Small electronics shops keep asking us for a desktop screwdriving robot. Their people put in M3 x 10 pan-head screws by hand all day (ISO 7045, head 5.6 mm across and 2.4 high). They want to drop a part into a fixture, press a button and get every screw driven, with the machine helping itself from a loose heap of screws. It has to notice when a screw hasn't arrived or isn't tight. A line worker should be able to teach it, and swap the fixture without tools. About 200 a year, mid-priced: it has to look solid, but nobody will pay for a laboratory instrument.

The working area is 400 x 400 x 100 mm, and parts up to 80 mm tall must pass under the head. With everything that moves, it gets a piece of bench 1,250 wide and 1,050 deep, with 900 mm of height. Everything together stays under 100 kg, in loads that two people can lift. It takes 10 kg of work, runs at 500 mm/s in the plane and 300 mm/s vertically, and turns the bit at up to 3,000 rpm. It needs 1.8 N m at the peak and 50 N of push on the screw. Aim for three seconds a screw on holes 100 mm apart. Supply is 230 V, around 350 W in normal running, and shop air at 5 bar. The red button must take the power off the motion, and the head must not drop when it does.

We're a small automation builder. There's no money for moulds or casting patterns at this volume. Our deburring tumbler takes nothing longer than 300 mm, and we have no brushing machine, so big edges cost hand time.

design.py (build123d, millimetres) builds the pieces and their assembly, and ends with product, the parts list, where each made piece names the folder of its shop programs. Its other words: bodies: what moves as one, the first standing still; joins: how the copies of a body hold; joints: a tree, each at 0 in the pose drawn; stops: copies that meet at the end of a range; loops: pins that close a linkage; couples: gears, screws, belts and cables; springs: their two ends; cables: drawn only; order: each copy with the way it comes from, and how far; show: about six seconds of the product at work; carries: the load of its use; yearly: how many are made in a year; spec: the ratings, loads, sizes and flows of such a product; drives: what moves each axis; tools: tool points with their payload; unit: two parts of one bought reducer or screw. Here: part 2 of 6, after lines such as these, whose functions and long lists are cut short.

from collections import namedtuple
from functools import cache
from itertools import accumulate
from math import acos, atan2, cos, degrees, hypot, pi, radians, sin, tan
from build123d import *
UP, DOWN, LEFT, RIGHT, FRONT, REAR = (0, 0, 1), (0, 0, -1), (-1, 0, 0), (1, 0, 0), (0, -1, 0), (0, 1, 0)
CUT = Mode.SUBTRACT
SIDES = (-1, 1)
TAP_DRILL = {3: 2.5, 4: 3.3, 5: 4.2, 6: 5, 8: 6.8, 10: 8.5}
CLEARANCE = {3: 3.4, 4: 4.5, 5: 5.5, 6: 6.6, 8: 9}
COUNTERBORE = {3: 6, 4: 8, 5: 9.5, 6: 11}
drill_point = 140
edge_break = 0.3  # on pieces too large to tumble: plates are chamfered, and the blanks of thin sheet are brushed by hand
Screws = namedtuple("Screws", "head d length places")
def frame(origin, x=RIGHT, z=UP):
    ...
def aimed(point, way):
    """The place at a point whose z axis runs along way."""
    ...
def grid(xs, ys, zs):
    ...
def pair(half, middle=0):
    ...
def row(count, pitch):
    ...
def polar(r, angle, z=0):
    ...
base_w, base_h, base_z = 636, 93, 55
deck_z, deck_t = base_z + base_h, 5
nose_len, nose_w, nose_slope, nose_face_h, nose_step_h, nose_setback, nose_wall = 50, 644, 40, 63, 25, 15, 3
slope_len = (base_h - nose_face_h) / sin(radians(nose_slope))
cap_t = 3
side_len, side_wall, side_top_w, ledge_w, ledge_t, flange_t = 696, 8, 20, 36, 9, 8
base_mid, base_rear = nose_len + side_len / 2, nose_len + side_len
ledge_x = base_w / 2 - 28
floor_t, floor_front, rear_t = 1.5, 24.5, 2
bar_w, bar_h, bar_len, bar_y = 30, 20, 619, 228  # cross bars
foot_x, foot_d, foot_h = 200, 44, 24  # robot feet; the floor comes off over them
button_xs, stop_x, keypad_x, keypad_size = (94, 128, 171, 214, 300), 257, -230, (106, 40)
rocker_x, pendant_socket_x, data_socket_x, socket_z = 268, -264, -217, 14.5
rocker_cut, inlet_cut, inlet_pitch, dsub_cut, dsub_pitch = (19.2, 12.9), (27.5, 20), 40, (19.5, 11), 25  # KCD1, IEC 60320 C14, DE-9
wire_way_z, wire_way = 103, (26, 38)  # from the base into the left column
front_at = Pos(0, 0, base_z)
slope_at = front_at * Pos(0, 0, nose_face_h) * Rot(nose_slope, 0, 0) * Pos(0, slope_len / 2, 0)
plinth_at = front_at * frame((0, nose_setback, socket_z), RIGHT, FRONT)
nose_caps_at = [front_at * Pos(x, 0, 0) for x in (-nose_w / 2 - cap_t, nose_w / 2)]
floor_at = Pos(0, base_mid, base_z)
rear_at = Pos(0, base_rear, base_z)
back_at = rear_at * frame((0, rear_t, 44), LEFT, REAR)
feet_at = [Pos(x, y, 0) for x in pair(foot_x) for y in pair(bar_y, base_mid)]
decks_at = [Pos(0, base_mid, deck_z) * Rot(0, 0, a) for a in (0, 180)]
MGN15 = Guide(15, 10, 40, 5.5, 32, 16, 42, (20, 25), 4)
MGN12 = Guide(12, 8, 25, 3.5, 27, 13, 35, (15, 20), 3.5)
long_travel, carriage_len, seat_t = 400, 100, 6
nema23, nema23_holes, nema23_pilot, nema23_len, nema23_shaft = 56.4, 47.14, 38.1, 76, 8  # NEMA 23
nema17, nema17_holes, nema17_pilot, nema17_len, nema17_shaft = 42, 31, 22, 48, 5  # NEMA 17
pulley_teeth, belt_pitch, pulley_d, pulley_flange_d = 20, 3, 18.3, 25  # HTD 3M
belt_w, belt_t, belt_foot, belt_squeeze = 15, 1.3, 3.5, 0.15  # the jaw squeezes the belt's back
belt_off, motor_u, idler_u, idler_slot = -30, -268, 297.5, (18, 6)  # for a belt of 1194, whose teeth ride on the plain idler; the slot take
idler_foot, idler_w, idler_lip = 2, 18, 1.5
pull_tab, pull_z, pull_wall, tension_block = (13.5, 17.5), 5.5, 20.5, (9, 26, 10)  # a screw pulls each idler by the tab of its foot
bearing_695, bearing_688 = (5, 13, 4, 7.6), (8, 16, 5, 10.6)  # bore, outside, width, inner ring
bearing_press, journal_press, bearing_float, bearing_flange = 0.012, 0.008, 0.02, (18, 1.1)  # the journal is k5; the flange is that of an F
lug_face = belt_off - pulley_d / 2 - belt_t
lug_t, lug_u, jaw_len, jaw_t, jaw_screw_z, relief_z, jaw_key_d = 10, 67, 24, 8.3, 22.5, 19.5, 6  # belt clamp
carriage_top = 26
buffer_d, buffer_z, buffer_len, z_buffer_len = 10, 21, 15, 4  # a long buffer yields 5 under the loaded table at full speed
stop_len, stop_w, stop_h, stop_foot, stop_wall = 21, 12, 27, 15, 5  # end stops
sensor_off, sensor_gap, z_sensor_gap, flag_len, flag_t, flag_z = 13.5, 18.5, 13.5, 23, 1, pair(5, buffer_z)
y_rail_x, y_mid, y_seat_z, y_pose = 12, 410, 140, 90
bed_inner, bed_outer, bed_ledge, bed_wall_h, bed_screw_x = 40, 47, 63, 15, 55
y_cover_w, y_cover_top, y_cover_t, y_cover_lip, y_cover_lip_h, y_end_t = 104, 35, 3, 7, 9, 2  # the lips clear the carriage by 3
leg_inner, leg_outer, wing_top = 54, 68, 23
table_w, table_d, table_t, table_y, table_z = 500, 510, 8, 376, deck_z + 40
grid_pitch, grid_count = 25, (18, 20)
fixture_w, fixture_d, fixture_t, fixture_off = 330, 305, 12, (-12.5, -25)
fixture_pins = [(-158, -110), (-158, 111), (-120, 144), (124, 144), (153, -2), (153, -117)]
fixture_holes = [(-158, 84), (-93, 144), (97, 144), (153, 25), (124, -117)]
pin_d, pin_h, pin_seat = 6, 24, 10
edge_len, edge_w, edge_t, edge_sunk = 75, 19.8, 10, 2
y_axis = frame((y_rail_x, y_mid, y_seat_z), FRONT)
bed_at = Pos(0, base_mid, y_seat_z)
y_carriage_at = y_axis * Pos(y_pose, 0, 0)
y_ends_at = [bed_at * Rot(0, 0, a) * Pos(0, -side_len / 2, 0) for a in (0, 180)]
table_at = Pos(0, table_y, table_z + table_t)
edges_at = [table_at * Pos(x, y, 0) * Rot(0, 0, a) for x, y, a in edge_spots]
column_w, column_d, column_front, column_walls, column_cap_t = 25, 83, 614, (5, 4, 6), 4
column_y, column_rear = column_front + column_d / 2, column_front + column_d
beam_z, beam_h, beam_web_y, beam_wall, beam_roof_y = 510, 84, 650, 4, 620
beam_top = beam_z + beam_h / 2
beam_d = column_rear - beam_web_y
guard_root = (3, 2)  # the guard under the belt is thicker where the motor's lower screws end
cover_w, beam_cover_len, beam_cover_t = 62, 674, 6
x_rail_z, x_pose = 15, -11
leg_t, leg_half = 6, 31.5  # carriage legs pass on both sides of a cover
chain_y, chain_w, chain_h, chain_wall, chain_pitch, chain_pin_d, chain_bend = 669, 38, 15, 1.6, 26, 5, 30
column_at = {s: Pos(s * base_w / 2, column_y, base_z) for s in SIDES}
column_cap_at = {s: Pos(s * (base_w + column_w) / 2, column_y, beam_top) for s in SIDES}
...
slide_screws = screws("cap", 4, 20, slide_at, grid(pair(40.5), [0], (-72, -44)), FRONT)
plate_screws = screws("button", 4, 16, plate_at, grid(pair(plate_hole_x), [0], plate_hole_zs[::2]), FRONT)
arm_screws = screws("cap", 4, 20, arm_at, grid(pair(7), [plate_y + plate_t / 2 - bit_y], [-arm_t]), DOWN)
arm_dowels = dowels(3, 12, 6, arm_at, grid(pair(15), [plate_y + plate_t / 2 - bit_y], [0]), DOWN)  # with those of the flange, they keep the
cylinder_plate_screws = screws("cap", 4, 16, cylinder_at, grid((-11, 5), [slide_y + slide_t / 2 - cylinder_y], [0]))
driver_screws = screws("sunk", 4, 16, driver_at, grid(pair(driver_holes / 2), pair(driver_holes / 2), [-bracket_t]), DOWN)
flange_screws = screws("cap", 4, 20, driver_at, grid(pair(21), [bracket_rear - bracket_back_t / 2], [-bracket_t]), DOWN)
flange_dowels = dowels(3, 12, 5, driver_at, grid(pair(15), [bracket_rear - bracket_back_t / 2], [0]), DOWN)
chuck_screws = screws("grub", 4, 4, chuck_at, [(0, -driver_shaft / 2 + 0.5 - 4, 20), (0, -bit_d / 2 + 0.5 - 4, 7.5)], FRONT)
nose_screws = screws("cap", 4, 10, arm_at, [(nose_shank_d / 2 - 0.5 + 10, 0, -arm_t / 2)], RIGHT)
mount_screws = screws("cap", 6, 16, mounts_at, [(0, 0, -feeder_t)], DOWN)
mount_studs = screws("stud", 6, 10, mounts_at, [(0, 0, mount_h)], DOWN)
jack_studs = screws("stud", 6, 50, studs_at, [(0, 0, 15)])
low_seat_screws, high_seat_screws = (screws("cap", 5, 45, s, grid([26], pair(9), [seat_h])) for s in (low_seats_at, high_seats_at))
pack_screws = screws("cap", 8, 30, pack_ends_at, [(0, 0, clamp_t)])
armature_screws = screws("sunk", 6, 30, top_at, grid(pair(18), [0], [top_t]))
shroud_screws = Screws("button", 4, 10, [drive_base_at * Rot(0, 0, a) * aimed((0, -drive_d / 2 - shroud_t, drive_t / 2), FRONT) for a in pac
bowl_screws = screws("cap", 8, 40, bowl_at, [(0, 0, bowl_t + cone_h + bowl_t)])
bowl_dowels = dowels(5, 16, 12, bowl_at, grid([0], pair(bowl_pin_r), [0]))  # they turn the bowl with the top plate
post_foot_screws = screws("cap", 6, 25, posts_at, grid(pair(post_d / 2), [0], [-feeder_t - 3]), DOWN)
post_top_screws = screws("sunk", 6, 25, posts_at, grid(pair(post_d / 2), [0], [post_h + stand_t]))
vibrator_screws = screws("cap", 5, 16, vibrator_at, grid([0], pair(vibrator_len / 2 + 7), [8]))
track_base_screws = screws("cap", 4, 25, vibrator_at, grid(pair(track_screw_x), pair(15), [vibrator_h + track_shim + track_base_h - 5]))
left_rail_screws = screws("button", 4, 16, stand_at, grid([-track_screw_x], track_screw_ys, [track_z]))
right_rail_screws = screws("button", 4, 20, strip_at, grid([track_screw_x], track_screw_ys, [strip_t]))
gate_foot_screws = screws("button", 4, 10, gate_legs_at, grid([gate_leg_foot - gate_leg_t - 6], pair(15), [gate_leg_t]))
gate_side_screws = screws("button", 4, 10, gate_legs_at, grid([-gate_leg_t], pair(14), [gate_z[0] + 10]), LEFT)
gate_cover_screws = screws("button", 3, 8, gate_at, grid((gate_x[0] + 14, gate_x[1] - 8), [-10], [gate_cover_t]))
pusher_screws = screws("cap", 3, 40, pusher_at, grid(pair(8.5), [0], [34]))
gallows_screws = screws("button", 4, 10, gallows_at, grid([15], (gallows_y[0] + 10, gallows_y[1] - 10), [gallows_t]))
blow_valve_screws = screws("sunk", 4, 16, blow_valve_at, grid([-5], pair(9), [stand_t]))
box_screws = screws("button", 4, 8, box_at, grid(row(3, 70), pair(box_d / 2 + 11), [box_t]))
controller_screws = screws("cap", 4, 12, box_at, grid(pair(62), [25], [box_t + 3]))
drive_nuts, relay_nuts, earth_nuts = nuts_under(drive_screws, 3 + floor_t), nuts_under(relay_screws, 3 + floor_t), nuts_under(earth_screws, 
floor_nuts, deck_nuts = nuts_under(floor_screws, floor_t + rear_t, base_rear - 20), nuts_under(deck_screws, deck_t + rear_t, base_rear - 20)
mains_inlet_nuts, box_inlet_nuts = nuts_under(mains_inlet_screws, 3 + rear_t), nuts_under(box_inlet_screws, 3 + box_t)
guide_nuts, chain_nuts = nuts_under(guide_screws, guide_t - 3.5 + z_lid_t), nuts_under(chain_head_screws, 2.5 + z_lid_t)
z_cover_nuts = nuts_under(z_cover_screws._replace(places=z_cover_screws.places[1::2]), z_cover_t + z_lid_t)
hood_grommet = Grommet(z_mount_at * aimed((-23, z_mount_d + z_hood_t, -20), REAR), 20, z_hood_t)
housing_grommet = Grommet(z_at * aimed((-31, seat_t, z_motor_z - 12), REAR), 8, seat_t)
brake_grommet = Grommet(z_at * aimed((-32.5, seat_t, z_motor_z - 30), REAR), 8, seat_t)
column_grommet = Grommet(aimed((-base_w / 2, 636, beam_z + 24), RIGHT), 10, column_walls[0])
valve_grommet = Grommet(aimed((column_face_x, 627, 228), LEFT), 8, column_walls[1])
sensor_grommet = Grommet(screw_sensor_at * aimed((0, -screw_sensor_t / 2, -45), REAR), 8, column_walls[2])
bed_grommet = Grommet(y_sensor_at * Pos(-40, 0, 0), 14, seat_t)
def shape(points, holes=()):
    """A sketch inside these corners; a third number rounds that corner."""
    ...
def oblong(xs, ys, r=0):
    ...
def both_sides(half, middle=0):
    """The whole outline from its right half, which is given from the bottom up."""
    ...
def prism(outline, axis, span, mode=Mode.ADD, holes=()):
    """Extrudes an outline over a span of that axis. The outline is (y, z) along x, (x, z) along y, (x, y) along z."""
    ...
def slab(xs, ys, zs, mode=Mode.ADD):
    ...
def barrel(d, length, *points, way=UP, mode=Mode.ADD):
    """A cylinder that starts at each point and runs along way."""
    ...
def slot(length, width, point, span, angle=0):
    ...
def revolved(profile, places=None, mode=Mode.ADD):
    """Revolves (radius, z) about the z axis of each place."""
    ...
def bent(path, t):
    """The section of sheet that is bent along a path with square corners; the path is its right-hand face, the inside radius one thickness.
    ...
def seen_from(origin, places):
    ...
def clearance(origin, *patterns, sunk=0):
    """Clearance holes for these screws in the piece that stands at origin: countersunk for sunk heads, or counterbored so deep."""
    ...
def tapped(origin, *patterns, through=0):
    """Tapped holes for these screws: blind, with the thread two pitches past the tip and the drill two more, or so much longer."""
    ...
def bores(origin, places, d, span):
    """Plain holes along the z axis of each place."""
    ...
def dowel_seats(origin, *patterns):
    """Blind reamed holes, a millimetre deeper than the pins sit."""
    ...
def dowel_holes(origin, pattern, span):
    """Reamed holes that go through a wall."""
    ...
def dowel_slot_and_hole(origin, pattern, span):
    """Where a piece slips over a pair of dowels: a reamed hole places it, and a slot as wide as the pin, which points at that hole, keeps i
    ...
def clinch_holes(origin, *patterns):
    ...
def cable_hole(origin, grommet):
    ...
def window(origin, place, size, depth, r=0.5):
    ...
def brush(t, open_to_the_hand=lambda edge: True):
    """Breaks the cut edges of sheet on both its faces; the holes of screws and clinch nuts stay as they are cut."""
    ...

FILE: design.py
def make_cross_bar():
    with BuildPart() as part:
        slab(pair(bar_len / 2), pair(bar_w / 2), (0, bar_h))
        barrel(high_bar_screws.d, bar_h, *grid(pair(ledge_x) + pair(bed_screw_x), [0], [0]), mode=CUT)
        barrel(10, bar_h, *grid(pair(foot_x), [0], [0]), mode=CUT)
    return part.part


slope_top = slope_len * cos(radians(nose_slope))
nose_outline = [(nose_setback, 0), (nose_setback, nose_step_h), (0, nose_step_h), (0, nose_face_h), (slope_top, base_h), (nose_len, base_h)]


def make_front_panel():
    """Extruded front with the sloping control face; its ledge carries the deck, and four screw ports take the end caps."""
    w, ledge, corner = nose_wall, base_h - deck_t, nose_wall * tan(radians(nose_slope / 2))
    inner_crease = nose_face_h - w * tan(radians(45 - nose_slope / 2))
    inside = [(nose_len, ledge), (nose_len + 16, ledge), (nose_len + 16, ledge - 6), (41, ledge - 6), (41, base_h - w), (slope_top + corner, base_h - w), (w, inner_crease), (9, inner_crease), (9, 54.5), (w, 54.5),
              (w, 34.5), (9.5, 34.5), (9.5, nose_step_h + w), (nose_setback + w, nose_step_h + w), (nose_setback + w, 6.5), (41, 6.5), (41, 9), (nose_len, 9), (nose_len, floor_t), (floor_front - 0.5, floor_t), (floor_front - 0.5, 0)]
    with BuildPart() as part:
        prism(nose_outline + inside, "x", pair(nose_w / 2))
        for xs in (pair(bed_ledge + 1), (base_w / 2 - ledge_w - 1, nose_w / 2 + 9), (-nose_w / 2 - 9, ledge_w + 1 - base_w / 2)):  # the ledge clears the bed and the sides
            prism([(x, y, 3.5) if y == nose_len else (x, y) for x, y in oblong((xs[0] - 3, xs[1] + 3), (nose_len, nose_len + 30))], "z", (ledge - 7, ledge + 1), CUT)
        bores(front_at, [slope_at * Pos(x, 0, 0) for x in button_xs], 12.2, (-w - 1, 1))
        bores(front_at, [slope_at * Pos(stop_x, 0, 0), slope_at * Pos(keypad_x, 0, 0)], 16.2, (-w - 1, 1))
        window(front_at, plinth_at * Pos(rocker_x, 0, 0), rocker_cut, w, 1.1)
        for x in (pendant_socket_x, data_socket_x):
            window(front_at, plinth_at * Pos(x, 0, 0), dsub_cut, w, 2)
        tapped(front_at, deck_screws, floor_screws, socket_screws, front_earth_screws, through=1)
        tapped(front_at, left_cap_screws, right_cap_screws)
    return part.part


def make_nose_cap():
    with BuildPart() as part:
        prism([(*p, 1.5) for p in nose_outline + [(nose_len, 0)]], "x", (0, cap_t))
        clearance(nose_caps_at[0], left_cap_screws)
    return part.part


def make_floor(brushed=True):
    """Steel floor, which is the mounting plate of the electrics too."""
    with BuildPart() as part:
        prism(oblong(pair(base_w / 2 - side_wall - 0.5), (floor_front - base_mid, side_len / 2), 2), "z", (0, floor_t))
        clearance(floor_at, floor_screws, supply_48_screws, supply_24_screws)
        clinch_holes(floor_at, drive_nuts, relay_nuts, earth_nuts)
        bores(floor_at, board_screws.places, 4.2, (-20, 0))
        bores(floor_at, feet_at, foot_d + 2, (0, deck_z))
        if brushed:
            brush(floor_t)
    return part.part


def make_rear_panel(brushed=True):
    top, flange = base_h - deck_t, 20
    with BuildPart() as part:
        prism(bent([(-flange, floor_t), (rear_t, floor_t), (rear_t, top), (-flange, top)], rear_t), "x", pair(base_w / 2))
        for xs in (pair(bed_ledge + 2), (ledge_x - 12, base_w), (-base_w, 12 - ledge_x)):
            slab(xs, pair(30), (top - 3 * rear_t, base_h), CUT)
            slab(xs, pair(30), (0, floor_t + 3 * rear_t), CUT)
        clearance(rear_at, rear_screws, fan_screws, rear_earth_screws)
        clinch_holes(rear_at, deck_nuts, floor_nuts, mains_inlet_nuts)
        window(rear_at, mains_inlet_at, inlet_cut, rear_t, 2)
        bores(rear_at, [fuse_at], 12.2, (-rear_t, 0))
        for x, h in [(-120 + u, 2 * (28 ** 2 - u ** 2) ** 0.5 // 1) for u in row(7, 7)] + [(170 + u, 50) for u in row(14, 9)]:  # fan grille and air inlets
            window(rear_at, back_at * Pos(x, 0, 0), (4, h), rear_t, 1.5)
        if brushed:
            brush(rear_t)
    return part.part


def make_deck():
    with BuildPart() as part:
        slab((bed_outer + 0.3, base_w / 2 - side_top_w - 0.3), pair(side_len / 2 - 0.2), (-deck_t, 0))
        clearance(decks_at[0], deck_screws)
        tapped(decks_at[0], rod_screws, through=1)
    return part.part


# ================================================================ Made pieces: Y axis and table
def belt_drive_seats(origin, axis):
    """The pilot of the motor and the slot of the idler, in the piece that stands at origin."""
    bores(origin, [motor_at(axis)], nema23_pilot + 0.2, (-1, seat_t + 1))
    window(origin, idler_at(axis) * Pos(1, 0, 0), idler_slot, seat_t, 2.7)


def make_y_bed():
    """Extruded channel that carries the Y rail; its ledges carry the decks."""
    ledge = deck_z - deck_t - y_seat_z
    with BuildPart() as part:
        prism(both_sides([(bed_ledge, -seat_t), (bed_ledge, ledge), (bed_outer, ledge), (bed_outer, bed_wall_h), (bed_inner, bed_wall_h), (bed_inner, 0)]), "y", pair(side_len / 2))
        belt_drive_seats(bed_at, y_axis)
        clearance(bed_at, high_bar_screws)
        tapped(bed_at, y_rail_screws, y_sensor_screws, y_stop_screws, tension_block_screws, deck_screws, through=4)
        tapped(bed_at, y_motor_screws, y_end_screws)
        cable_hole(bed_at, bed_grommet)
    return part.part


def make_y_cover():
    half, under = y_cover_w / 2, y_cover_top - y_cover_t
    with BuildPart() as part:
        prism(both_sides([(half - y_cover_lip, under), (half - y_cover_lip, y_cover_top - y_cover_lip_h), (half, y_cover_top - y_cover_lip_h), (half, y_cover_top, 1.5)]), "y", pair(side_len / 2))
        tapped(bed_at, y_end_screws)
    return part.part


def make_y_end_plate():
    with BuildPart() as part:
        prism(oblong(pair(y_cover_w / 2 + 0.5), (deck_z - y_seat_z, y_cover_top + 0.5), 2), "y", (-y_end_t, 0))
        clearance(y_ends_at[0], y_end_screws)
    return part.part


def belt_lug(top, edge=None):
    """The tail of a carriage, against which the belt is clamped; its outer face has a fillet, or runs out to the carriage's edge."""
    end, outer = carriage_len / 2, lug_face - lug_t
    root = [(end - 1, edge), (end, edge), (lug_u - jaw_len / 2, outer)] if edge else [(end - 1, outer - 5), (end, outer - 5), (end, outer, 4.5)]
    prism([*root, (lug_u + jaw_len / 2, outer), (lug_u + jaw_len / 2, lug_face), (end, lug_face, 4.5), (end, lug_face + 5), (end - 1, lug_face + 5)], "z", (relief_z, top))
    slab(pair(jaw_len / 2, lug_u), (outer, lug_face), (idler_foot, relief_z))


def make_y_carriage():
    """Saddle on the two blocks; its legs rise on both sides of the cover to the table."""
    seat, top, body = MGN15.block_h, table_z - y_seat_z, lug_t + 5 - lug_face - y_rail_x
    with BuildPart() as part:
        prism(both_sides([(leg_outer, seat), (leg_outer, top), (leg_inner, top), (leg_inner, wing_top), (body, wing_top), (body, carriage_top)], -y_rail_x), "x", pair(carriage_len / 2))
        slab(pair(carriage_len), (lug_face - lug_t - 12, -18), (0, relief_z), CUT)
        belt_lug(carriage_top)
        clearance(y_carriage_at, y_block_screws, sunk=4)
        clearance(y_carriage_at, y_jaw_screws)
        tapped(y_carriage_at, table_screws, y_flag_screws)
    return part.part


def make_belt_jaw():
    """Its grooves take the belt's teeth; the belt is squeezed when the heel bears on the lug."""
    heel, gap = belt_foot + belt_w + 0.5, belt_t - belt_squeeze
    with BuildPart() as part:
        prism([(gap, idler_foot), (jaw_t, idler_foot), (jaw_t, carriage_top), (0, carriage_top), (0, heel), (gap, heel)], "x", pair(jaw_len / 2))
        for u in row(7, belt_pitch):
            prism(oblong(pair(1, u), (-2, heel), 0.9), "y", (0, gap + 1.2), CUT)
        tapped(belt_jaw_at(y_carriage_at), y_jaw_screws, through=4)
    return part.part


def make_idler_wheel():
    lip, seat, rim, flange = bearing_695[1] / 2 - 1, (bearing_695[1] - bearing_press) / 2, pulley_d / 2, pulley_flange_d / 2
    with BuildPart() as part:
        revolved([(lip, 0), (flange, 0), (flange, 1), (rim, 1), (rim, idler_w - 1), (flange, idler_w - 1), (flange, idler_w), (seat + 0.4, idler_w), (seat, idler_w - 0.4), (seat, idler_lip), (lip, idler_lip)])
    return part.part


def sleeve(bore, outside, length):
    with BuildPart() as part:
        revolved(oblong((bore / 2, outside / 2), (0, length)))
    return part.part


def make_idler_spacer():
    return sleeve(5.2, 7.5, idler_w - idler_lip - 2 * bearing_695[2])


def make_idler_foot():
    """Slides under the idler; a screw draws its tab to tension the belt, and the axle's screw then clamps it."""
    base = idler_foot - 0.5
    with BuildPart() as part:
        prism(oblong((-8, pull_tab[1]), pair(8), 1), "z", (0, base))
        prism(oblong(pull_tab, pair(8), 1), "z", (base, pull_z + 4))
        barrel(7.5, idler_foot + idler_lip)
        barrel(5.2, idler_foot + idler_lip, mode=CUT)
        bores(idler_at(x_axis), x_pull_screws.places, x_pull_screws.d, (-x_pull_screws.length, 0))
    return part.part


def make_tension_block():
    length, w, h = tension_block
    with BuildPart() as part:
        slab((0, length), pair(w / 2), (0, h))
        clearance(tension_block_at, tension_block_screws, y_pull_screws)
    return part.part


def make_end_stop():
    """Its wall holds a buffer at the height of the carriage, above the guide's blocks."""
    with BuildPart() as part:
        prism([(0, 0), (stop_len, 0), (stop_len, stop_foot), (stop_wall, stop_foot), (stop_wall, stop_h), (0, stop_h)], "y", pair(stop_w / 2))
        barrel(4, stop_wall, (0, 0, buffer_z), way=RIGHT, mode=CUT)
        clearance(x_stops_at[0], x_stop_screws)
    return part.part


def make_home_flag():
    with BuildPart() as part:
        prism(bent([(0, -12), (0, sensor_off + flag_t / 2), (-flag_len, sensor_off + flag_t / 2)], flag_t), "z", flag_z)
        clearance(x_flag_at, x_flag_screws)
    return part.part


def make_table():
    mounting = [p.position for p in seen_from(table_at, table_screws.places + bushing_screws.places)]
    spots = [(x, y) for x in row(grid_count[0], grid_pitch) for y in row(grid_count[1], grid_pitch) if all(hypot(x - p.X, y - p.Y) > 10 for p in mounting)]
    with BuildPart() as part:
        with BuildSketch():
            Rectangle(table_w, table_d)
            with Locations(*spots):
                Circle(edge_screws.d / 2, mode=CUT)
        extrude(amount=-table_t)
        clearance(table_at, table_screws, bushing_screws)
    return part.part


def make_edge_block():
    with BuildPart() as part:
        prism(oblong(pair(edge_len / 2), pair(edge_w / 2), 1), "z", (0, edge_t))
        clearance(edges_at[0], edge_screws, sunk=edge_sunk)
    return part.part


def make_fixture():
    """Nest for the work, with six locating pins, five relief holes and a groove along the front."""
    with BuildPart() as part:
        prism(oblong(pair(fixture_w / 2), pair(fixture_d / 2), 5), "z", (0, fixture_t))
        slot(fixture_w - 16, 4, (0, 22 - fixture_d / 2), (fixture_t - 4, fixture_t))
        barrel(pin_d, fixture_t, *[(x, y, 0) for x, y in fixture_pins], mode=CUT)
        barrel(7, fixture_t, *[(x, y, 0) for x, y in fixture_holes], mode=CUT)
    return part.part


def make_locating_pin():
    seat, tip = pin_d / 2 - 0.02, 2  # set in with retaining compound
    with BuildPart() as part:
        revolved([(0, -pin_seat), (seat - 0.4, -pin_seat), (seat, 0.8 - pin_seat), (seat, 0), (3.5, 0), (3.5, pin_h - 10), (tip, pin_h - 10), (tip, pin_h - 2), (tip - 1, pin_h), (0, pin_h)])
    return part.part


# ================================================================ Made pieces: gantry
def column(s):
    """Hollow extrusion; its screws are driven through holes in the outer wall."""
    inner, outer, ends = column_walls
    half = column_d / 2
    ribs = lambda u, way: [p for y in (-way * 24, way * 24) for p in ((u, y - way), (u - way * 0.7, y), (u, y + way))]
    section = [(0, -half), (column_w, -half, 1.5), *ribs(column_w, 1), (column_w, half, 1.5), (0, half), *ribs(0, -1)]
    hollow = oblong((inner, column_w - outer), pair(half - ends), 1)
    turned = lambda points: [(s * p[0], *p[1:]) for p in points]
    with BuildPart() as part:
        prism(turned(section), "z", (0, beam_top - column_cap_t - base_z), holes=[turned(hollow)])
        chamfer(part.edges().group_by(Axis.Z)[0], edge_break)  # the sawn foot is deburred by hand
        clearance(column_at[s], column_screws[s], beam_screws[s])
        for pattern in (column_screws[s], beam_screws[s]):
            bores(column_at[s], pattern.places, COUNTERBORE[pattern.d], (column_w - inner - outer - 1, column_w))
        for pattern in (column_dowels[s], beam_dowels[s]):
            dowel_slot_and_hole(column_at[s], pattern, (0, inner))
        tapped(column_at[s], column_cap_screws)
        tapped(column_at[s], beam_cover_screws, through=1)
        if s < 0:
            tapped(column_at[s], regulator_screws, head_valve_screws, screw_sensor_screws, through=1)
            for grommet in (column_grommet, valve_grommet, sensor_grommet):
                cable_hole(column_at[s], grommet)
            for y, z, size, r in ((column_y, wire_way_z, wire_way, 8), (675, 502, (16, 30), 4.5)):  # cable ways
                prism(oblong(pair(size[0] / 2, y - column_y), pair(size[1] / 2, z - base_z), r), "x", (-inner - 0.5, 1), CUT)
        else:  # the screw that tensions the belt
            clearance(column_at[s], x_pull_screws)
            bores(column_at[s], x_pull_screws.places, COUNTERBORE[x_pull_screws.d], (column_w - inner - outer - 1, column_w))
    return part.part


def make_left_column():
    return column(-1)


def make_right_column():
    return column(1)


def column_cap(s):
    with BuildPart() as part:
        prism(oblong(pair(column_w / 2), pair(column_d / 2 + 1), 1.5), "z", (-column_cap_t, 0))
        clearance(column_cap_at[s], column_cap_screws)
        if s < 0:  # the cables come up to the chain
            prism(oblong((-8, 8), pair(18, chain_y - column_y - 1), 3), "z", (-column_cap_t, 0), CUT)
    return part.part


def make_left_column_cap():
    return column_cap(-1)


def make_right_column_cap():
    return column_cap(1)


def make_beam():
    """Extruded box with a roof over the rail and a guard under the belt; the motor sits in a notch behind the web."""
    half, inner, rear, roof = beam_h / 2, beam_h / 2 - beam_wall, beam_d - 3, beam_roof_y - beam_web_y
    root_w, root_h = guard_root
    guard = [(0, root_h - inner), (-root_w, root_h - inner), (-root_w - root_h, -inner), (roof, -inner), (roof, -half)]
    section = [*guard, (beam_d, -half), (beam_d, half), (roof, half), (roof, inner), (0, inner)]
    hollow = [(18, -inner), (29, -inner), (29, -24), (rear, -24), (rear, 24), (29, 24), (29, inner), (seat_t, inner), (seat_t, -24), (18, -24)]
    with BuildPart() as part:
        prism(section, "x", pair(base_w / 2), holes=[hollow])
        prism(oblong(pair(32, motor_u), (-beam_h, x_rail_z + belt_off + 33), 8.5), "y", (seat_t, beam_d + 1), CUT)
        belt_drive_seats(beam_at, x_axis)
        dowel_seats(beam_at, *beam_dowels.values())
        bores(beam_at, x_jaw_screws.places, jaw_key_d, (0, 2 * beam_wall))  # for the key of the belt clamp
        tapped(beam_at, x_rail_screws, x_sensor_screws, x_stop_screws, through=3)
        tapped(beam_at, chain_foot_screws, through=0.5)
        tapped(beam_at, x_motor_screws, *beam_screws.values())
    return part.part


def make_beam_cover():
    ribs = [p for z in (7, 0, -7) for p in ((-beam_cover_t, z + 0.8), (0.6 - beam_cover_t, z), (-beam_cover_t, z - 0.8))]
    with BuildPart() as part:
        prism([(0, -cover_w / 2), (0, cover_w / 2), (-beam_cover_t, cover_w / 2, 2), *ribs, (-beam_cover_t, -cover_w / 2, 2)], "x", pair(beam_cover_len / 2))
        chamfer([edge for end in part.faces().filter_by(Axis.X) for edge in end.edges()], edge_break)  # the sawn ends are deburred by hand
        clearance(beam_cover_at, beam_cover_screws)
    return part.part


def legs(middle, seat, top, flare, reach, half):
    """Section of a carriage whose legs pass a cover and widen in front of it."""
    return both_sides([(leg_half + leg_t, seat), (leg_half + leg_t, flare), (half, flare), (half, reach), (leg_half, reach), (leg_half, top)], middle)


def make_x_carriage():
    with BuildPart() as part:
        prism(legs(-x_rail_z, MGN15.block_h, carriage_top + 2, 32, beam_web_y - z_back_y, 44), "x", pair(carriage_len / 2))
        slab(pair(carriage_len), (-beam_h, -18), (0, relief_z), CUT)
        belt_lug(carriage_top + 2, -x_rail_z - leg_half - leg_t)
        clearance(x_carriage_at, x_block_screws, sunk=6)
        clearance(x_carriage_at, x_jaw_screws)
        tapped(x_carriage_at, housing_screws, x_flag_screws)
    return part.part


# ================================================================ Made pieces: Z axis
def make_z_housing():
    half, front = z_w / 2, -z_inner - z_cover_t
    with BuildPart() as part:
        prism(both_sides([(half - z_wall, 0), (half - z_wall, front), (half, front, 1), (half, -17), (half - 0.8, -16), (half, -15), (half, seat_t)]), "z", (0, z_h))
        prism(oblong(pair(14, screw_x), (z_pulley_z + 2, z_h + 9), 3.5), "y", (-1, seat_t + 1), CUT)  # the belt passes
        cable_hole(z_at, housing_grommet)
        cable_hole(z_at, brake_grommet)
        clearance(z_at, housing_screws, top_block_screws, foot_block_screws, z_mount_screws)
        tapped(z_at, z_rail_screws, z_sensor_screws, z_stop_screws, through=3)
    return part.part


def make_z_cover():
    with BuildPart() as part:
        prism(oblong(pair(cover_w / 2), (0, z_h), 1), "y", (-z_cover_t, 0))
        clearance(z_cover_at, z_cover_screws)
    return part.part


def make_top_bearing_block():
    """One bore for two flanged bearings, which take the thrust of the screw both ways."""
    with BuildPart() as part:
        prism(oblong(pair(top_block_w / 2), (-14, -screw_y), 1), "z", (0, block_t))
        barrel(bearing_688[1] - bearing_press, block_t, mode=CUT)
        barrel(bearing_flange[0] + 0.4, bearing_flange[1], (0, 0, 0), (0, 0, block_t - bearing_flange[1]), mode=CUT)
        tapped(top_block_at, top_block_screws)
    return part.part


def make_foot_bearing_block():
    """The outer ring of its bearing floats, so that the screw can grow."""
    r, lip, w = (bearing_688[1] + bearing_float) / 2, bearing_688[1] / 2 - 1, bearing_688[2] + 0.5
    with BuildPart() as part:
        prism(oblong(pair(cover_w / 2), (-z_inner, 0), 1), "z", (0, block_t))
        revolved([(0, 0), (r + 0.4, 0), (r, -0.4), (r, -w), (lip, -w), (lip, -block_t), (0, -block_t)], [Pos(screw_x, screw_y, block_t)], CUT)
        tapped(z_at, foot_block_screws, z_cover_screws, brake_screws)
    return part.part


def make_z_carriage():
    middle, end = -z_rail_x, z_carriage_len / 2
    nut = (end, middle + screw_x, -screw_y)
    with BuildPart() as part:
        prism(legs(middle, MGN12.block_h, z_inner - 2, z_inner + z_cover_t + 1, z_leg_len, 45), "x", pair(end))
        slab(pair(end), (middle - 1, middle + leg_half + leg_t), (1, MGN12.block_h))
        revolved([(0, 0), (nut_d / 2 + 0.55, 0), (nut_d / 2 + 0.05, -0.5), (nut_d / 2 + 0.05, -nut_len - 1), (8, -nut_len - 1), (8, -2 * end), (0, -2 * end)], [aimed(nut, RIGHT)], CUT)
        clearance(z_carriage_at, z_block_screws, sunk=13)
        tapped(z_carriage_at, nut_screws, slide_screws, z_flag_screws)
    return part.part


def make_z_motor_mount():
    """Carries the motor behind the housing; the slots tension the belt."""
    motor_y, h = z_motor_y - seat_t, z_h - z_motor_z
    with BuildPart() as part:
        prism([p if p[1] == 0 else (*p, z_hood_t + 0.5) for p in oblong(pair(z_w / 2 - z_hood_t - z_hood_play), (0, z_mount_d))], "z", (0, h))
        prism(oblong(pair(20.5, screw_x), (-9, motor_y + 21), 3.5), "z", (z_mount_floor, h), CUT)
        slot(nema17_pilot + 3, nema17_pilot + 0.2, (screw_x, motor_y), (0, h), 90)
        for x, y, _ in grid(pair(nema17_holes / 2, screw_x), pair(nema17_holes / 2, motor_y), [0]):
            slot(6, CLEARANCE[3], (x, y), (0, z_mount_floor), 90)
        tapped(z_mount_at, z_mount_screws, z_hood_screws, z_lid_screws, hose_clip_screws)
    return part.part


def make_z_motor_hood():
    half, rear, top = z_w / 2, z_mount_d + z_hood_t, z_h - z_motor_z
    with BuildPart() as part:
        prism(bent([(half, 0.5), (half, rear), (-half, rear), (-half, 0.5)], z_hood_t), "z", (top - z_hood_h + 2, top))
        cable_hole(z_mount_at, hood_grommet)
        clearance(z_mount_at, z_hood_screws)
    return part.part


def make_z_lid():
    """Closes the belt stage, holds the top of the cover and carries the moving end of the chain."""
    half, tab, shelf = z_w / 2, cover_w / 2 - 1, seat_t + z_mount_d + z_hood_t
    with BuildPart() as part:
        prism(bent([(z_lid_rear, z_lid_t), (-z_inner, z_lid_t), (-z_inner, -15)], z_lid_t), "x", pair(half))
        for s in SIDES:
            slab((s * tab, s * z_w), (-z_inner - 1, 3 * z_lid_t - z_inner), (-20, 5), CUT)
        prism([(-z_w, shelf), (10, shelf, 3), (10, z_lid_rear + 1), (-z_w, z_lid_rear + 1)], "z", (-1, 5), CUT)
        clearance(z_lid_at, z_lid_screws, hose_clip_screws)
        clinch_holes(z_lid_at, z_cover_nuts, guide_nuts, chain_nuts)
    return part.part


def make_hose_guide():
    with BuildPart() as part:
        prism([(0, -guide_w / 2, 2), (0, guide_w / 2, 2), (-guide_reach - 12, guide_w / 2, 12), (-guide_reach - 12, -guide_w / 2, 12)], "z", (0, guide_t))
        barrel(12, guide_t, (-guide_reach, 0, 0), mode=CUT)
        clearance(guide_at, guide_screws, sunk=4)
    return part.part


# ================================================================ Made pieces: head
def make_slide_plate():
    with BuildPart() as part:
        prism(oblong(pair(slide_w / 2), (-slide_h, 0), 1), "y", (0, slide_t))
        clearance(slide_at, slide_screws)
        tapped(slide_at, plate_screws, through=5)
        tapped(slide_at, cylinder_plate_screws)
    return part.part


def make_head_plate():
    with BuildPart() as part:
        prism(both_sides([(stem_w / 2, -plate_h), (stem_w / 2, -slide_h, 8), (plate_w / 2, -slide_h, 2), (plate_w / 2, 0, 2)]), "y", (0, plate_t))
        barrel(CLEARANCE[plate_screws.d], plate_t, *grid(pair(plate_hole_x), [0], plate_hole_zs), way=REAR, mode=CUT)
        tapped(plate_at, head_rail_screws, through=3)
        tapped(plate_at, arm_screws)
        dowel_seats(plate_at, arm_dowels)
    return part.part

def make_nose_arm():
    with BuildPart() as part:
        prism(both_sides([(6, -10), (arm_w / 2 - 2, -5), (arm_w / 2 - 2, 14), (arm_w / 2, 24), (arm_w / 2, 44, 6), (stem_w / 2, 52), (stem_w / 2, slide_y - bit_y)]), "z", (-arm_t, 0))
        revolved([(0, 0), (nose_shank_d / 2, 0), (nose_shank_d / 2, 0.5 - arm_t), (nose_shank_d / 2 + 0.5, -arm_t), (0, -arm_t)], mode=CUT)
        clearance(arm_at, arm_screws)
        dowel_slot_and_hole(arm_at, arm_dowels, (0, arm_t))
        tapped(arm_at, nose_screws, through=1)
    return part.part


def make_driver_carriage():
    """Rides on the two blocks; the piston rod is screwed into its ear."""
    half, ear = driver_w / 2, cylinder_x + 8
    with BuildPart() as part:
        prism([(-half, 0), (half, 0), (half, 20), (half - 5, 28, 6), (half - 5, bracket_h - bracket_t, 3.5), (ear, bracket_h - bracket_t), (ear, bracket_h), (-half, bracket_h)], "y", (bracket_rear - bracket_back_t, bracket_rear))
        barrel(piston_rod_d, bracket_t, (cylinder_x, cylinder_y - bit_y, bracket_h), way=DOWN, mode=CUT)
        clearance(driver_at, head_block_screws, sunk=9.5)
        tapped(driver_at, flange_screws)
        dowel_seats(driver_at, flange_dowels)
    return part.part


def make_driver_flange():
    with BuildPart() as part:
        prism(oblong(pair(driver_w / 2), (-driver_w / 2, bracket_rear), 2), "z", (-bracket_t, 0))
        barrel(driver_pilot + 0.1, bracket_t, way=DOWN, mode=CUT)
        clearance(driver_at, driver_screws, flange_screws)
        dowel_slot_and_hole(driver_at, flange_dowels, (0, bracket_t))
    return part.part


def make_cylinder_plate():
    with BuildPart() as part:
        prism([(-17, -11, 6), (13, -11, 6), (13, slide_y + slide_t - cylinder_y, 1), (-17, slide_y + slide_t - cylinder_y, 1)], "z", (-cylinder_plate_t, 0))
        barrel(cylinder_thread + 0.2, cylinder_plate_t, way=DOWN, mode=CUT)
        clearance(cylinder_at, cylinder_plate_screws)
    return part.part


def make_bit_chuck():
    """Joins the driver's shaft to the bit; a set screw bears on the flat of each."""
    r, shaft, bit = chuck_d / 2, driver_shaft / 2, bit_d / 2
    with BuildPart() as part:
        revolved([(bit, 0), (r - 3, 0), (r, 3), (r, chuck_len), (shaft + 0.4, chuck_len), (shaft, chuck_len - 0.4), (shaft, bit_grip), (bit, bit_grip)])
        bores(chuck_at, chuck_screws.places, chuck_screws.d, (-5, 4))
    return part.part


def make_nose():
    """The bit runs down its axis; the screw comes in by the slanting bore and drops into the jaws."""
    r, shank, bit = nose_d / 2, nose_shank_d / 2 - 0.015, bit_d / 2 + 0.1
    relief, guide = bit_relief[0] / 2, nose_shank_len - bit_relief[1]
    with BuildPart() as part:
        revolved([(screw_bore / 2, -nose_len_body), (r - 3, -nose_len_body), (r, 6 - nose_len_body), (r, 0), (shank, 0), (shank, nose_shank_len - 0.5), (shank - 0.5, nose_shank_len), (relief, nose_shank_len),
                  (relief, guide), (bit, guide - (relief - bit) / tan(radians(drill_point / 2))),
                  (bit, inlet_cross + 8 + (screw_bore / 2 - bit) / tan(radians(drill_point / 2))), (screw_bore / 2, inlet_cross + 8)])
        for s in SIDES:
            prism(oblong(pair(jaw_w / 2 + 0.15), (-2 * nose_len_body, jaw_top_z + 4), 3.2), "x", sorted((s * jaw_inner, s * nose_d)), CUT)
            slab(pair(r), (s * 6.5, s * r), (-nose_len_body, jaw_pin_z + 4), CUT)
            barrel(jaw_spring_d + 0.4, 4, (s * jaw_spring_x, 0, jaw_spring_z), way=(s, 0, 0), mode=CUT)
            barrel(jaw_pin_d, nose_d, (s * jaw_pin_x, -r, jaw_pin_z), way=REAR, mode=CUT)
        revolved([(0, 30), (inlet_d / 2 + 0.025, 30), (inlet_d / 2 + 0.025, 0), (inlet_d / 2 - 1, 0), (inlet_d / 2 - 1, 0.5 - inlet_seat), (0, 0.5 - inlet_seat)], seen_from(nose_at, [inlet_at]), CUT)
        with Locations(seen_from(nose_at, [inlet_at])):  # above its seat the tube lies in a half groove
            slab(pair(r), (-r, 0), (inlet_ledge, 30), CUT)
        slab((nose_shank_d / 2 - 0.5, r), pair(r), (nose_shank_len - arm_t + 1, nose_shank_len), CUT)
    return part.part


def hose_tube(length, bore, lead_in=0):
    """A tube with a slit socket of the hose's full size, on whose floor the hose butts."""
    r, socket, neck, floor = bore / 2, hose_d / 2 + 0.05, length - socket_depth - 2, length - socket_depth
    mouth = [(r + lead_in, floor), (r, neck)] if lead_in else [(r, floor)]
    with BuildPart() as part:
        revolved([(r, 0), (inlet_d / 2, 0), (inlet_d / 2, neck), (socket_d / 2, neck), (socket_d / 2, length), (socket, length), (socket, floor), *mouth])
        slab(pair(socket_d), pair(socket_slit[0] / 2), (length - socket_slit[1], length), CUT)
    return part.part


def make_inlet_tube():
    return hose_tube(inlet_len, inlet_d - 2, 0.5)


def head_seat_height(r):
    """Where the cone of a jaw's seat has that radius. Its axis lies beyond the split, so that a head bears on the middle of each jaw and spreads them easily."""
    return head_seat_z + (r - head_d / 2 - head_seat_off) / tan(radians(head_seat_angle))


def make_jaw():
    """A lever on a pin: the spring behind its tail shuts it until its heel meets the nose, and the screw's head opens it."""
    neck, face = -nose_len_body - 1.6, jaw_inner + 0.7
    tail = jaw_inner + (jaw_top_z - jaw_pin_z) * tan(radians(jaw_open))
    with BuildPart(mode=Mode.PRIVATE) as funnel:
        revolved([(0, head_seat_height(0)), (funnel_d, head_seat_height(funnel_d)), (funnel_d, neck + 1), (0, neck + 1)], [Pos(-head_seat_off, 0, 0) * Rot(0, 0, 180)])
        barrel(funnel_d, -jaw_tip_z, (0, 0, jaw_tip_z), mode=Mode.INTERSECT)
    with BuildPart() as part:
        prism([(tail, jaw_top_z), (jaw_outer, jaw_top_z, 1), (jaw_outer, -nose_len_body - 5), (3, jaw_tip_z), (jaw_gap, jaw_tip_z), (jaw_gap, neck), (jaw_inner, neck, 1.6), (jaw_inner, jaw_heel_z), (face, jaw_heel_z + 5),
               (face, jaw_pin_z + 4), (tail, jaw_spring_z - 6)], "y", pair(jaw_w / 2))
        barrel(jaw_pin_d + 0.15, jaw_w, (jaw_pin_x, -jaw_w / 2, jaw_pin_z), way=REAR, mode=CUT)
        barrel(jaw_spring_d + 0.4, jaw_spring_len, (jaw_spring_x, 0, jaw_spring_z), way=RIGHT, mode=CUT)
        add(funnel.part, mode=CUT)
        barrel(throat_d, head_seat_z - jaw_tip_z, (0, 0, jaw_tip_z), mode=CUT)
    return part.part


def make_jaw_spring():
    return sleeve(jaw_spring_d - 2 * jaw_spring_wire, jaw_spring_d, jaw_spring_len)


# ================================================================ Made pieces: bowl drive
def make_feeder_plate():
    with BuildPart() as part:
        prism(oblong(pair(feeder_w / 2), pair(feeder_d / 2), 20), "z", (-feeder_t, 0))
        bores(feeder_at, feeder_feet_at, 8, (0, feeder_z))
        clearance(feeder_at, mount_screws)
        bores(feeder_at, post_foot_screws.places, post_foot_screws.d + 2 * setting, (-post_foot_screws.length, 0))
        tapped(feeder_at, box_screws, controller_screws, box_earth_screws, through=5)
    return part.part


def make_drive_base():
    r = (drive_d - shroud_play) / 2
    with BuildPart() as part:
        revolved([(0, 0), (r, 0), (r, drive_t - 1), (r - 1, drive_t), (0, drive_t)])
        tapped(drive_base_at, mount_studs, jack_studs, low_seat_screws, shroud_screws)
    return part.part


def make_top_plate():
    r = top_d / 2
    with BuildPart() as part:
        revolved([(0, 0), (r, 0), (r, top_t - 1), (r - 1, top_t), (0, top_t)])
        tapped(top_at, high_seat_screws)
        tapped(top_at, bowl_screws, through=6)
        clearance(top_at, armature_screws)
        dowel_holes(top_at, bowl_dowels, (-top_t, 0))
    return part.part


def make_spring_seat():
    with BuildPart() as part:
        prism([(0, 0), (seat_len, 0), (seat_len, seat_h), (seat_h * tan(radians(pack_lean)), seat_h)], "y", pair(seat_w / 2))
        clearance(low_seats_at[0], low_seat_screws)
        tapped(low_seats_at[0], pack_screws)
    return part.part


def strip(length, t, holes):
    with BuildPart() as part:
        prism(oblong(pair(length / 2), pair(leaf_w / 2), 2), "z", (0, t))
        barrel(8.5, t, *grid(holes, [0], [0]), mode=CUT)
    return part.part


def make_spring_leaf():
    return strip(leaf_len, leaf_t, pair(leaf_holes / 2))


def make_spring_shim():
    return strip(shim_len, shim_t, [0])


def make_spring_clamp():
    """Presses the whole pad of a pack on its seat, so that the leaves bend only between the clamps."""
    return strip(shim_len, clamp_t, [0])


def shell(r, t, height, start, sweep, foot=0):
    """Rolled sheet about the z axis, from the start angle counter-clockwise."""
    revolve(Rot(0, 0, start) * (Plane.XZ * shape(oblong((r, r + t), (foot, height)))), Axis.Z, sweep)


def lower(height, start, sweep):
    """Cuts rolled sheet down to that height over an angle."""
    revolve(Rot(0, 0, start) * (Plane.XZ * shape(oblong((20, band_d), (height, 300)))), Axis.Z, sweep, mode=CUT)


def make_drive_shroud(brushed=True):
    with BuildPart() as part:
        shell(drive_d / 2, shroud_t, shroud_h, 90.1, 359.8)
        bores(drive_base_at, shroud_screws.places, CLEARANCE[4], (-3, 1))
        bores(drive_base_at, [shroud_gland_at], 12.2, (-3, 1))
        if brushed:  # both rims
            brush(shroud_t, lambda edge: edge.length > 2 * drive_d)
    return part.part


# ================================================================ Made pieces: bowl. The spiral is built of half turns about two centres; screws climb it clockwise.
def turn_centre(k):
    return spiral_pitch / 4 * (1 if k % 2 else -1)


def turn_radius(k):
    return spiral_r + k * spiral_pitch / 2


def turn_start(k):
    return 180 if k % 2 else 360


def ramp_foot(k):
    """The height at which the middle of the k-th ramp's top begins, a step below the end of the one before."""
    return ramp_start + k * (ramp_rise - ramp_step)


def ramp_radius(k):
    """Each ramp is welded to its outer wall, along which the screws run."""
    return turn_radius(k + 2) - ramp_w / 2 - ramp_seam


def wound(section, r, start, angle, rise, mode=Mode.ADD):
    """Sweeps a section, which stands at the start angle, clockwise along a helix that rises so much in half a turn."""
    way = Helix(2 * abs(rise), abs(rise) * angle / 180, r, lefthand=True)
    way = way if rise > 0 else way.mirror(Plane.XY)
    add(Rot(0, 0, start) * Solid.sweep((Plane.XZ * section).face(), way, is_frenet=True), mode=mode)


def spiral_top(r, start, height, rise):
    """Cuts a half turn of rolled sheet down to a helix that begins at that height."""
    wound(shape(oblong(pair(3 * bowl_t, r), (height - rise / 180, 2 * rim_h))), r, start + 1, 182, rise, CUT)


def banked_strip(r, w, bank, angle, rise):
    """Flat bar that is rolled on edge to a helix and leans outward; it begins on the x axis, with the middle of its top at z = 0."""
    with BuildPart() as part:
        wound(Pos(r, 0) * Rot(0, 0, -bank) * Pos(0, -bowl_t / 2) * shape(oblong(pair(w / 2), pair(bowl_t / 2))), r, 0, angle, rise)
    return part.part


def bowl_wall(k, brushed=False):
    """The inner wall of the k-th ramp, above which it stands as a lip, and the outer wall of the ramp a turn before."""
    r, last = turn_radius(k), ramp_count - 1
    with BuildPart() as part:
        if k == last:  # the high rim runs out at the front left
            shell(r, bowl_t, rim_h, 180, 80, bowl_t)
            split(bisect_by=Plane(Pos(polar(r, 245, ramp_top + 1)) * Rot(0, 0, 320) * Rot(0, 22, 0)), keep=Keep.BOTTOM)
        if k <= last:
            with BuildPart(mode=Mode.PRIVATE) as lip:
                shell(r, bowl_t, rim_h, turn_start(k) - 180, 180, bowl_t)
                spiral_top(r, turn_start(k), ramp_foot(k) + ramp_start - bowl_t + ramp_lip, ramp_rise)
            add(lip.part)
        elif k == last + 1:
            shell(r, bowl_t, rim_h, 0, 180, bowl_t)
            lower(lip_h, -5, 35)
        else:
            slit = ramp_foot(last) - ramp_rise * chute_angle / 180 - chute_z + chute_slit / 2 - 0.5
            shell(r, bowl_t, lip_h, 180, 180, bowl_t)
            lower(ramp_top + 6, 170, 105)
            window(bowl_at * Pos(turn_centre(k), 0, 0), chute_at * frame((0, 0, slit), REAR, RIGHT), (chute_w - 6, chute_slit + 0.5), bowl_t + 1, 1)
        if k % 2 == 0:  # the blade and the screws that it leads pass under the front turns
            first, end = (blade_angle + degrees(acos(off / radius)) for off, radius in ((blade_off + bowl_t + 0.3, r), (blade_off - tunnel_w, r + bowl_t)))
            revolve(Rot(0, 0, first) * (Plane.XZ * shape(oblong((20, band_d), (0, bowl_t + tunnel_h)))), Axis.Z, end - first, mode=CUT)
        if brushed:
            brush(bowl_t, lambda edge: edge.center().Z > ramp_top)
    return part.part


def bowl_ramp(k):
    return banked_strip(ramp_radius(k), ramp_w, ramp_bank, ramp_sweep, ramp_rise)


def ramp_at(k):
    return bowl_at * Pos(turn_centre(k), 0, ramp_foot(k)) * Rot(0, 0, turn_start(k))


def make_bowl_wall_a():
    return bowl_wall(0)


def make_bowl_wall_b():
    return bowl_wall(1)


def make_bowl_wall_c():
    return bowl_wall(2)


def make_bowl_wall_d():
    return bowl_wall(3)


def make_bowl_wall_e():
    return bowl_wall(4)


def make_bowl_wall_f():
    return bowl_wall(5)


def make_bowl_wall_g(brushed=True):
    return bowl_wall(6, brushed)


def make_bowl_wall_h(brushed=True):
    return bowl_wall(7, brushed)


def make_bowl_wall_i(brushed=True):
    return bowl_wall(8, brushed)


def make_bowl_ramp_a():
    return bowl_ramp(0)


def make_bowl_ramp_b():
    return bowl_ramp(1)


def make_bowl_ramp_c():
    return bowl_ramp(2)


def make_bowl_ramp_d():
    return bowl_ramp(3)


def make_bowl_ramp_e():
    return bowl_ramp(4)


def make_bowl_ramp_f():
    return bowl_ramp(5)


def make_bowl_ramp_g():
    return bowl_ramp(6)


def make_return_blade():
    """Leads the screws that fell into the pan back to the middle."""
    with BuildPart() as part:
        slab((blade_off, blade_off + bowl_t), blade_span, (0, tunnel_h - 0.5))
    return part.part


def make_bowl_floor():
    """The toe of the first ramp lies in a slot, so that the screws meet no step."""
    with BuildPart() as part:
        revolved(oblong((CLEARANCE[8] / 2, band_d / 2 - bowl_t), (0, bowl_t)))
        dowel_slot_and_hole(bowl_at, bowl_dowels, (0, bowl_t))
        toe = Plane.XZ * shape(oblong(pair(ramp_w / 2 + 0.15, ramp_radius(0)), (0, bowl_t)))
        add(Pos(turn_centre(0), 0, 0) * Solid.revolve((Rot(0, 0, -toe_sweep) * toe).face(), toe_sweep + 0.1, Axis.Z), mode=CUT)
    return part.part


def make_bowl_hub():
    return sleeve(CLEARANCE[8], hub_d, cone_h)


cone_profile = [(CLEARANCE[8] / 2, cone_h), (hub_d / 2 + 1, cone_h), (cone_d / 2, 0)]


def make_bowl_cone():
    """Sheds the screws outward to the foot of the spiral."""
    (r0, z0), (r1, _), (r2, z2) = cone_profile
    slope = atan2(z0 - z2, r2 - r1)
    with BuildPart() as part:
        revolved([*cone_profile, (r2 + bowl_t * sin(slope), z2 + bowl_t * cos(slope)), (r1 + bowl_t * tan(slope / 2), z0 + bowl_t), (r0, z0 + bowl_t)])
    return part.part


def make_bowl_band(brushed=True):
    """Outer wall of the pan that catches what falls off the rails."""
    with BuildPart() as part:
        shell(band_d / 2 - bowl_t, bowl_t, band_h, 90.05, 359.9)
        lower(68, -30, 180)
        lower(52, 286, 50)
        lower(12, 316, 22)
        if brushed:  # but for the welded seam
            brush(bowl_t, lambda edge: edge.geom_type == GeomType.CIRCLE or abs(edge.center().X) > 1)
    return part.part


def outlet_rail(r, brushed):
    """One of the two rails on which the screws hang by their heads, down to the straight track."""
    end = post_h + stand_t + track_z + 0.05 - bowl_z
    with BuildPart() as part:
        shell(r, bowl_t, rim_h, 0, 180, bowl_t)
        spiral_top(r, 180, outlet_h + outlet_fall, -outlet_fall)
        prism([(0, bowl_t), (0, outlet_h), (-outlet_tail, end), (-outlet_tail, 15), (-65, 15), (-50, bowl_t)], "x", (r, r + bowl_t))
        if brushed:  # the tail
            brush(bowl_t, lambda edge: edge.center().Y < -1 and edge.center().Z > 2 * bowl_t)
    return part.part


def make_inner_outlet_rail(brushed=True):
    return outlet_rail(outlet_r - screw_slot / 2 - bowl_t, brushed)


def make_outer_outlet_rail(brushed=True):
    return outlet_rail(outlet_r + screw_slot / 2, brushed)


apron_r = (turn_radius(ramp_count) + outlet_r - screw_slot / 2) / 2
apron_at = outlet_at * Rot(0, 0, 180) * Pos(0, 0, outlet_h + outlet_fall + ramp_step + apron_w / 2 * sin(radians(apron_bank)))


def make_apron():
    """Covers the gap behind the inner rail where the screws arrive, and sheds them to the slot. Further on the gap is open, and wider than a head."""
    return banked_strip(apron_r, apron_w, apron_bank, apron_sweep, -outlet_fall)


def make_wiper():
    """Hanging heads pass under it; it pushes all that rides higher off the rails into the pan."""
    fall = wiper_len * cos(radians(wiper_skew)) * outlet_fall / (pi * outlet_r)
    with BuildPart() as part:
        prism([(0, 0), (wiper_len, -fall, 1), (wiper_len, wiper_h, 3), (0, wiper_h)], "y", (0, bowl_t))
    return part.part


def make_chute():
    """Takes the chips that fall through a slit beside the last ramp; it is too low for a screw."""
    with BuildPart() as part:
        prism(bent([(-chute_w / 2, 10), (-chute_w / 2, 0), (chute_w / 2, 0), (chute_w / 2, 10)], bowl_t), "x", (0, chute_len))
    return part.part


def make_selector():
    """Fence along the outer rail, which keeps the screws over the slot until their shanks drop in."""
    with BuildPart() as part:
        prism(bent([(-selector_reach, 22), (-selector_reach, 0), (-1.5, 0)], bowl_t), "y", pair(selector_w / 2))
        for y in pair(9):
            slot(14, 4.5, (-14, y), (0, bowl_t))
    return part.part


# ================================================================ Made pieces: track and escapement
def make_post():
    """T-slot profile with two tapped cores."""
    notch = [(-3.5, 0), (-3.5, 2.5), (-7, 2.5), (-7, 5), (-3.5, 9.5), (3.5, 9.5), (7, 5), (7, 2.5), (3.5, 2.5), (3.5, 0)]
    w, d = post_w / 2, post_d / 2
    half = [*[(x + u, v - d) for x in pair(d) for u, v in notch], (w, -d, 2), *[(w - v, u) for u, v in notch], (w, d, 2)]
    with BuildPart() as part:
        prism(half + [(-p[0], -p[1], *p[2:]) for p in half], "z", (0, post_h), holes=[oblong(pair(6), pair(13), 2)])
        tapped(posts_at[0], post_foot_screws, post_top_screws)
    return part.part


def make_stand_plate():
    with BuildPart() as part:
        prism(oblong(stand_x, stand_y, 2), "z", (-stand_t, 0))
        slot(20, hose_d + 3, (-shuttle_stroke + polar(12.5, hose_heading)[0], drop_y + polar(12.5, hose_heading)[1]), (-stand_t, 0), hose_heading)  # for the feed hose
        clearance(stand_at, post_top_screws, blow_valve_screws)
        tapped(stand_at, vibrator_screws, gate_foot_screws, gallows_screws, gate_valve_screws, through=5)
    return part.part


def make_track_base():
    with BuildPart() as part:
        prism(both_sides([(track_w / 2, 0), (track_w / 2, track_base_h), (4, track_base_h), (4, track_base_h - 12)]), "y", track_y)
        clearance(track_at, track_base_screws, sunk=5)
        tapped(track_at, left_rail_screws, right_rail_screws)
    return part.part


def make_track_rail():
    with BuildPart() as part:
        slab((screw_slot / 2, track_w / 2), track_y, pair(track_rail_t / 2))
        clearance(track_rails_at[0], right_rail_screws)
    return part.part


def make_hold_down_strip():
    """Lies over half of each head, so that the heads can't ride up on each other; the queue sensor sees them through a notch."""
    ears = [p for y in track_screw_ys for p in ((7, y - 6, 1), (track_screw_x + 6, y - 6, 3), (track_screw_x + 6, y + 6, 3), (7, y + 6, 1))]
    beam = gallows_tab_y - queue_sensor_t / 2
    notch = [(strip_edge, beam + 5), (3.5, beam + 2.5, 1), (3.5, beam - 2.5, 1), (strip_edge, beam - 8)]
    with BuildPart() as part:
        prism([(strip_edge, track_y[0]), (7, track_y[0]), *ears, (7, track_y[1]), (strip_edge, track_y[1]), *notch], "z", (0, strip_t))
        clearance(strip_at, right_rail_screws)
    return part.part


def make_strip_spacer():
    return sleeve(CLEARANCE[4], 10, strip_gap)


def make_escapement_leg():
    t = gate_leg_t
    with BuildPart() as part:
        prism(bent([(-t, gate_leg_h), (-t, 0), (gate_leg_foot - t, 0)], t), "y", pair(gate_d / 2))
        for screw in gate_foot_screws.places[:2] + gate_side_screws.places[:2]:
            window(gate_legs_at[0], screw, (CLEARANCE[4], CLEARANCE[4] + 2 * setting), t, 2.2)
    return part.part


def make_escapement_housing():
    """The shuttle takes one screw from the track to the outlet. There its jet hole meets the air way, and the blast sweeps the screw off its ledge and down the hose."""
    h, ledge, head = gate_z[1] - gate_z[0], track_z - ledge_step - gate_z[1], screw_bore / 2 + 0.1
    x, blast = -shuttle_stroke, blast_z - gate_z[1]
    with BuildPart() as part:
        slab(gate_x, pair(gate_d / 2), (-h, 0))
        prism(oblong((gate_x[0] + 3, gate_x[1] + 9), pair(shuttle_w / 2 + shuttle_play, shuttle_y), 3.2), "z", (-shuttle_h, 0), CUT)
        prism(both_sides([(screw_slot / 2, -shuttle_h), (screw_slot / 2, ledge), (head, ledge), (head, 1)]), "y", (shuttle_y, gate_d), CUT)
        slab(pair(screw_bore / 2, x), (shuttle_y, drop_y), (ledge - 1, 0), CUT)
        barrel(screw_bore, h, (x, drop_y, -h), mode=CUT)
        barrel(inlet_d + 0.05, spout_z - gate_z[0], (x, drop_y, -h), mode=CUT)
        # The air rises from its port to a groove under the cover
        tapped(Location(), Screws("stud", 5, 4, [aimed((x, -gate_d / 2, blast), FRONT)]))
        barrel(TAP_DRILL[5], gate_d / 2 + riser_y + 3, (x, -gate_d / 2, blast), way=REAR, mode=CUT)
        barrel(3, -blast, (x, riser_y, blast), mode=CUT)
        prism(oblong(pair(2.2, x), (riser_y - 2.2, shuttle_y), 2.1), "z", (jet_z - jet_d - gate_z[1], 0), CUT)
        bores(gate_at, [pusher_at], 5, (-4, 0))
        tapped(gate_at, gate_side_screws, gate_cover_screws, pusher_screws)
    return part.part
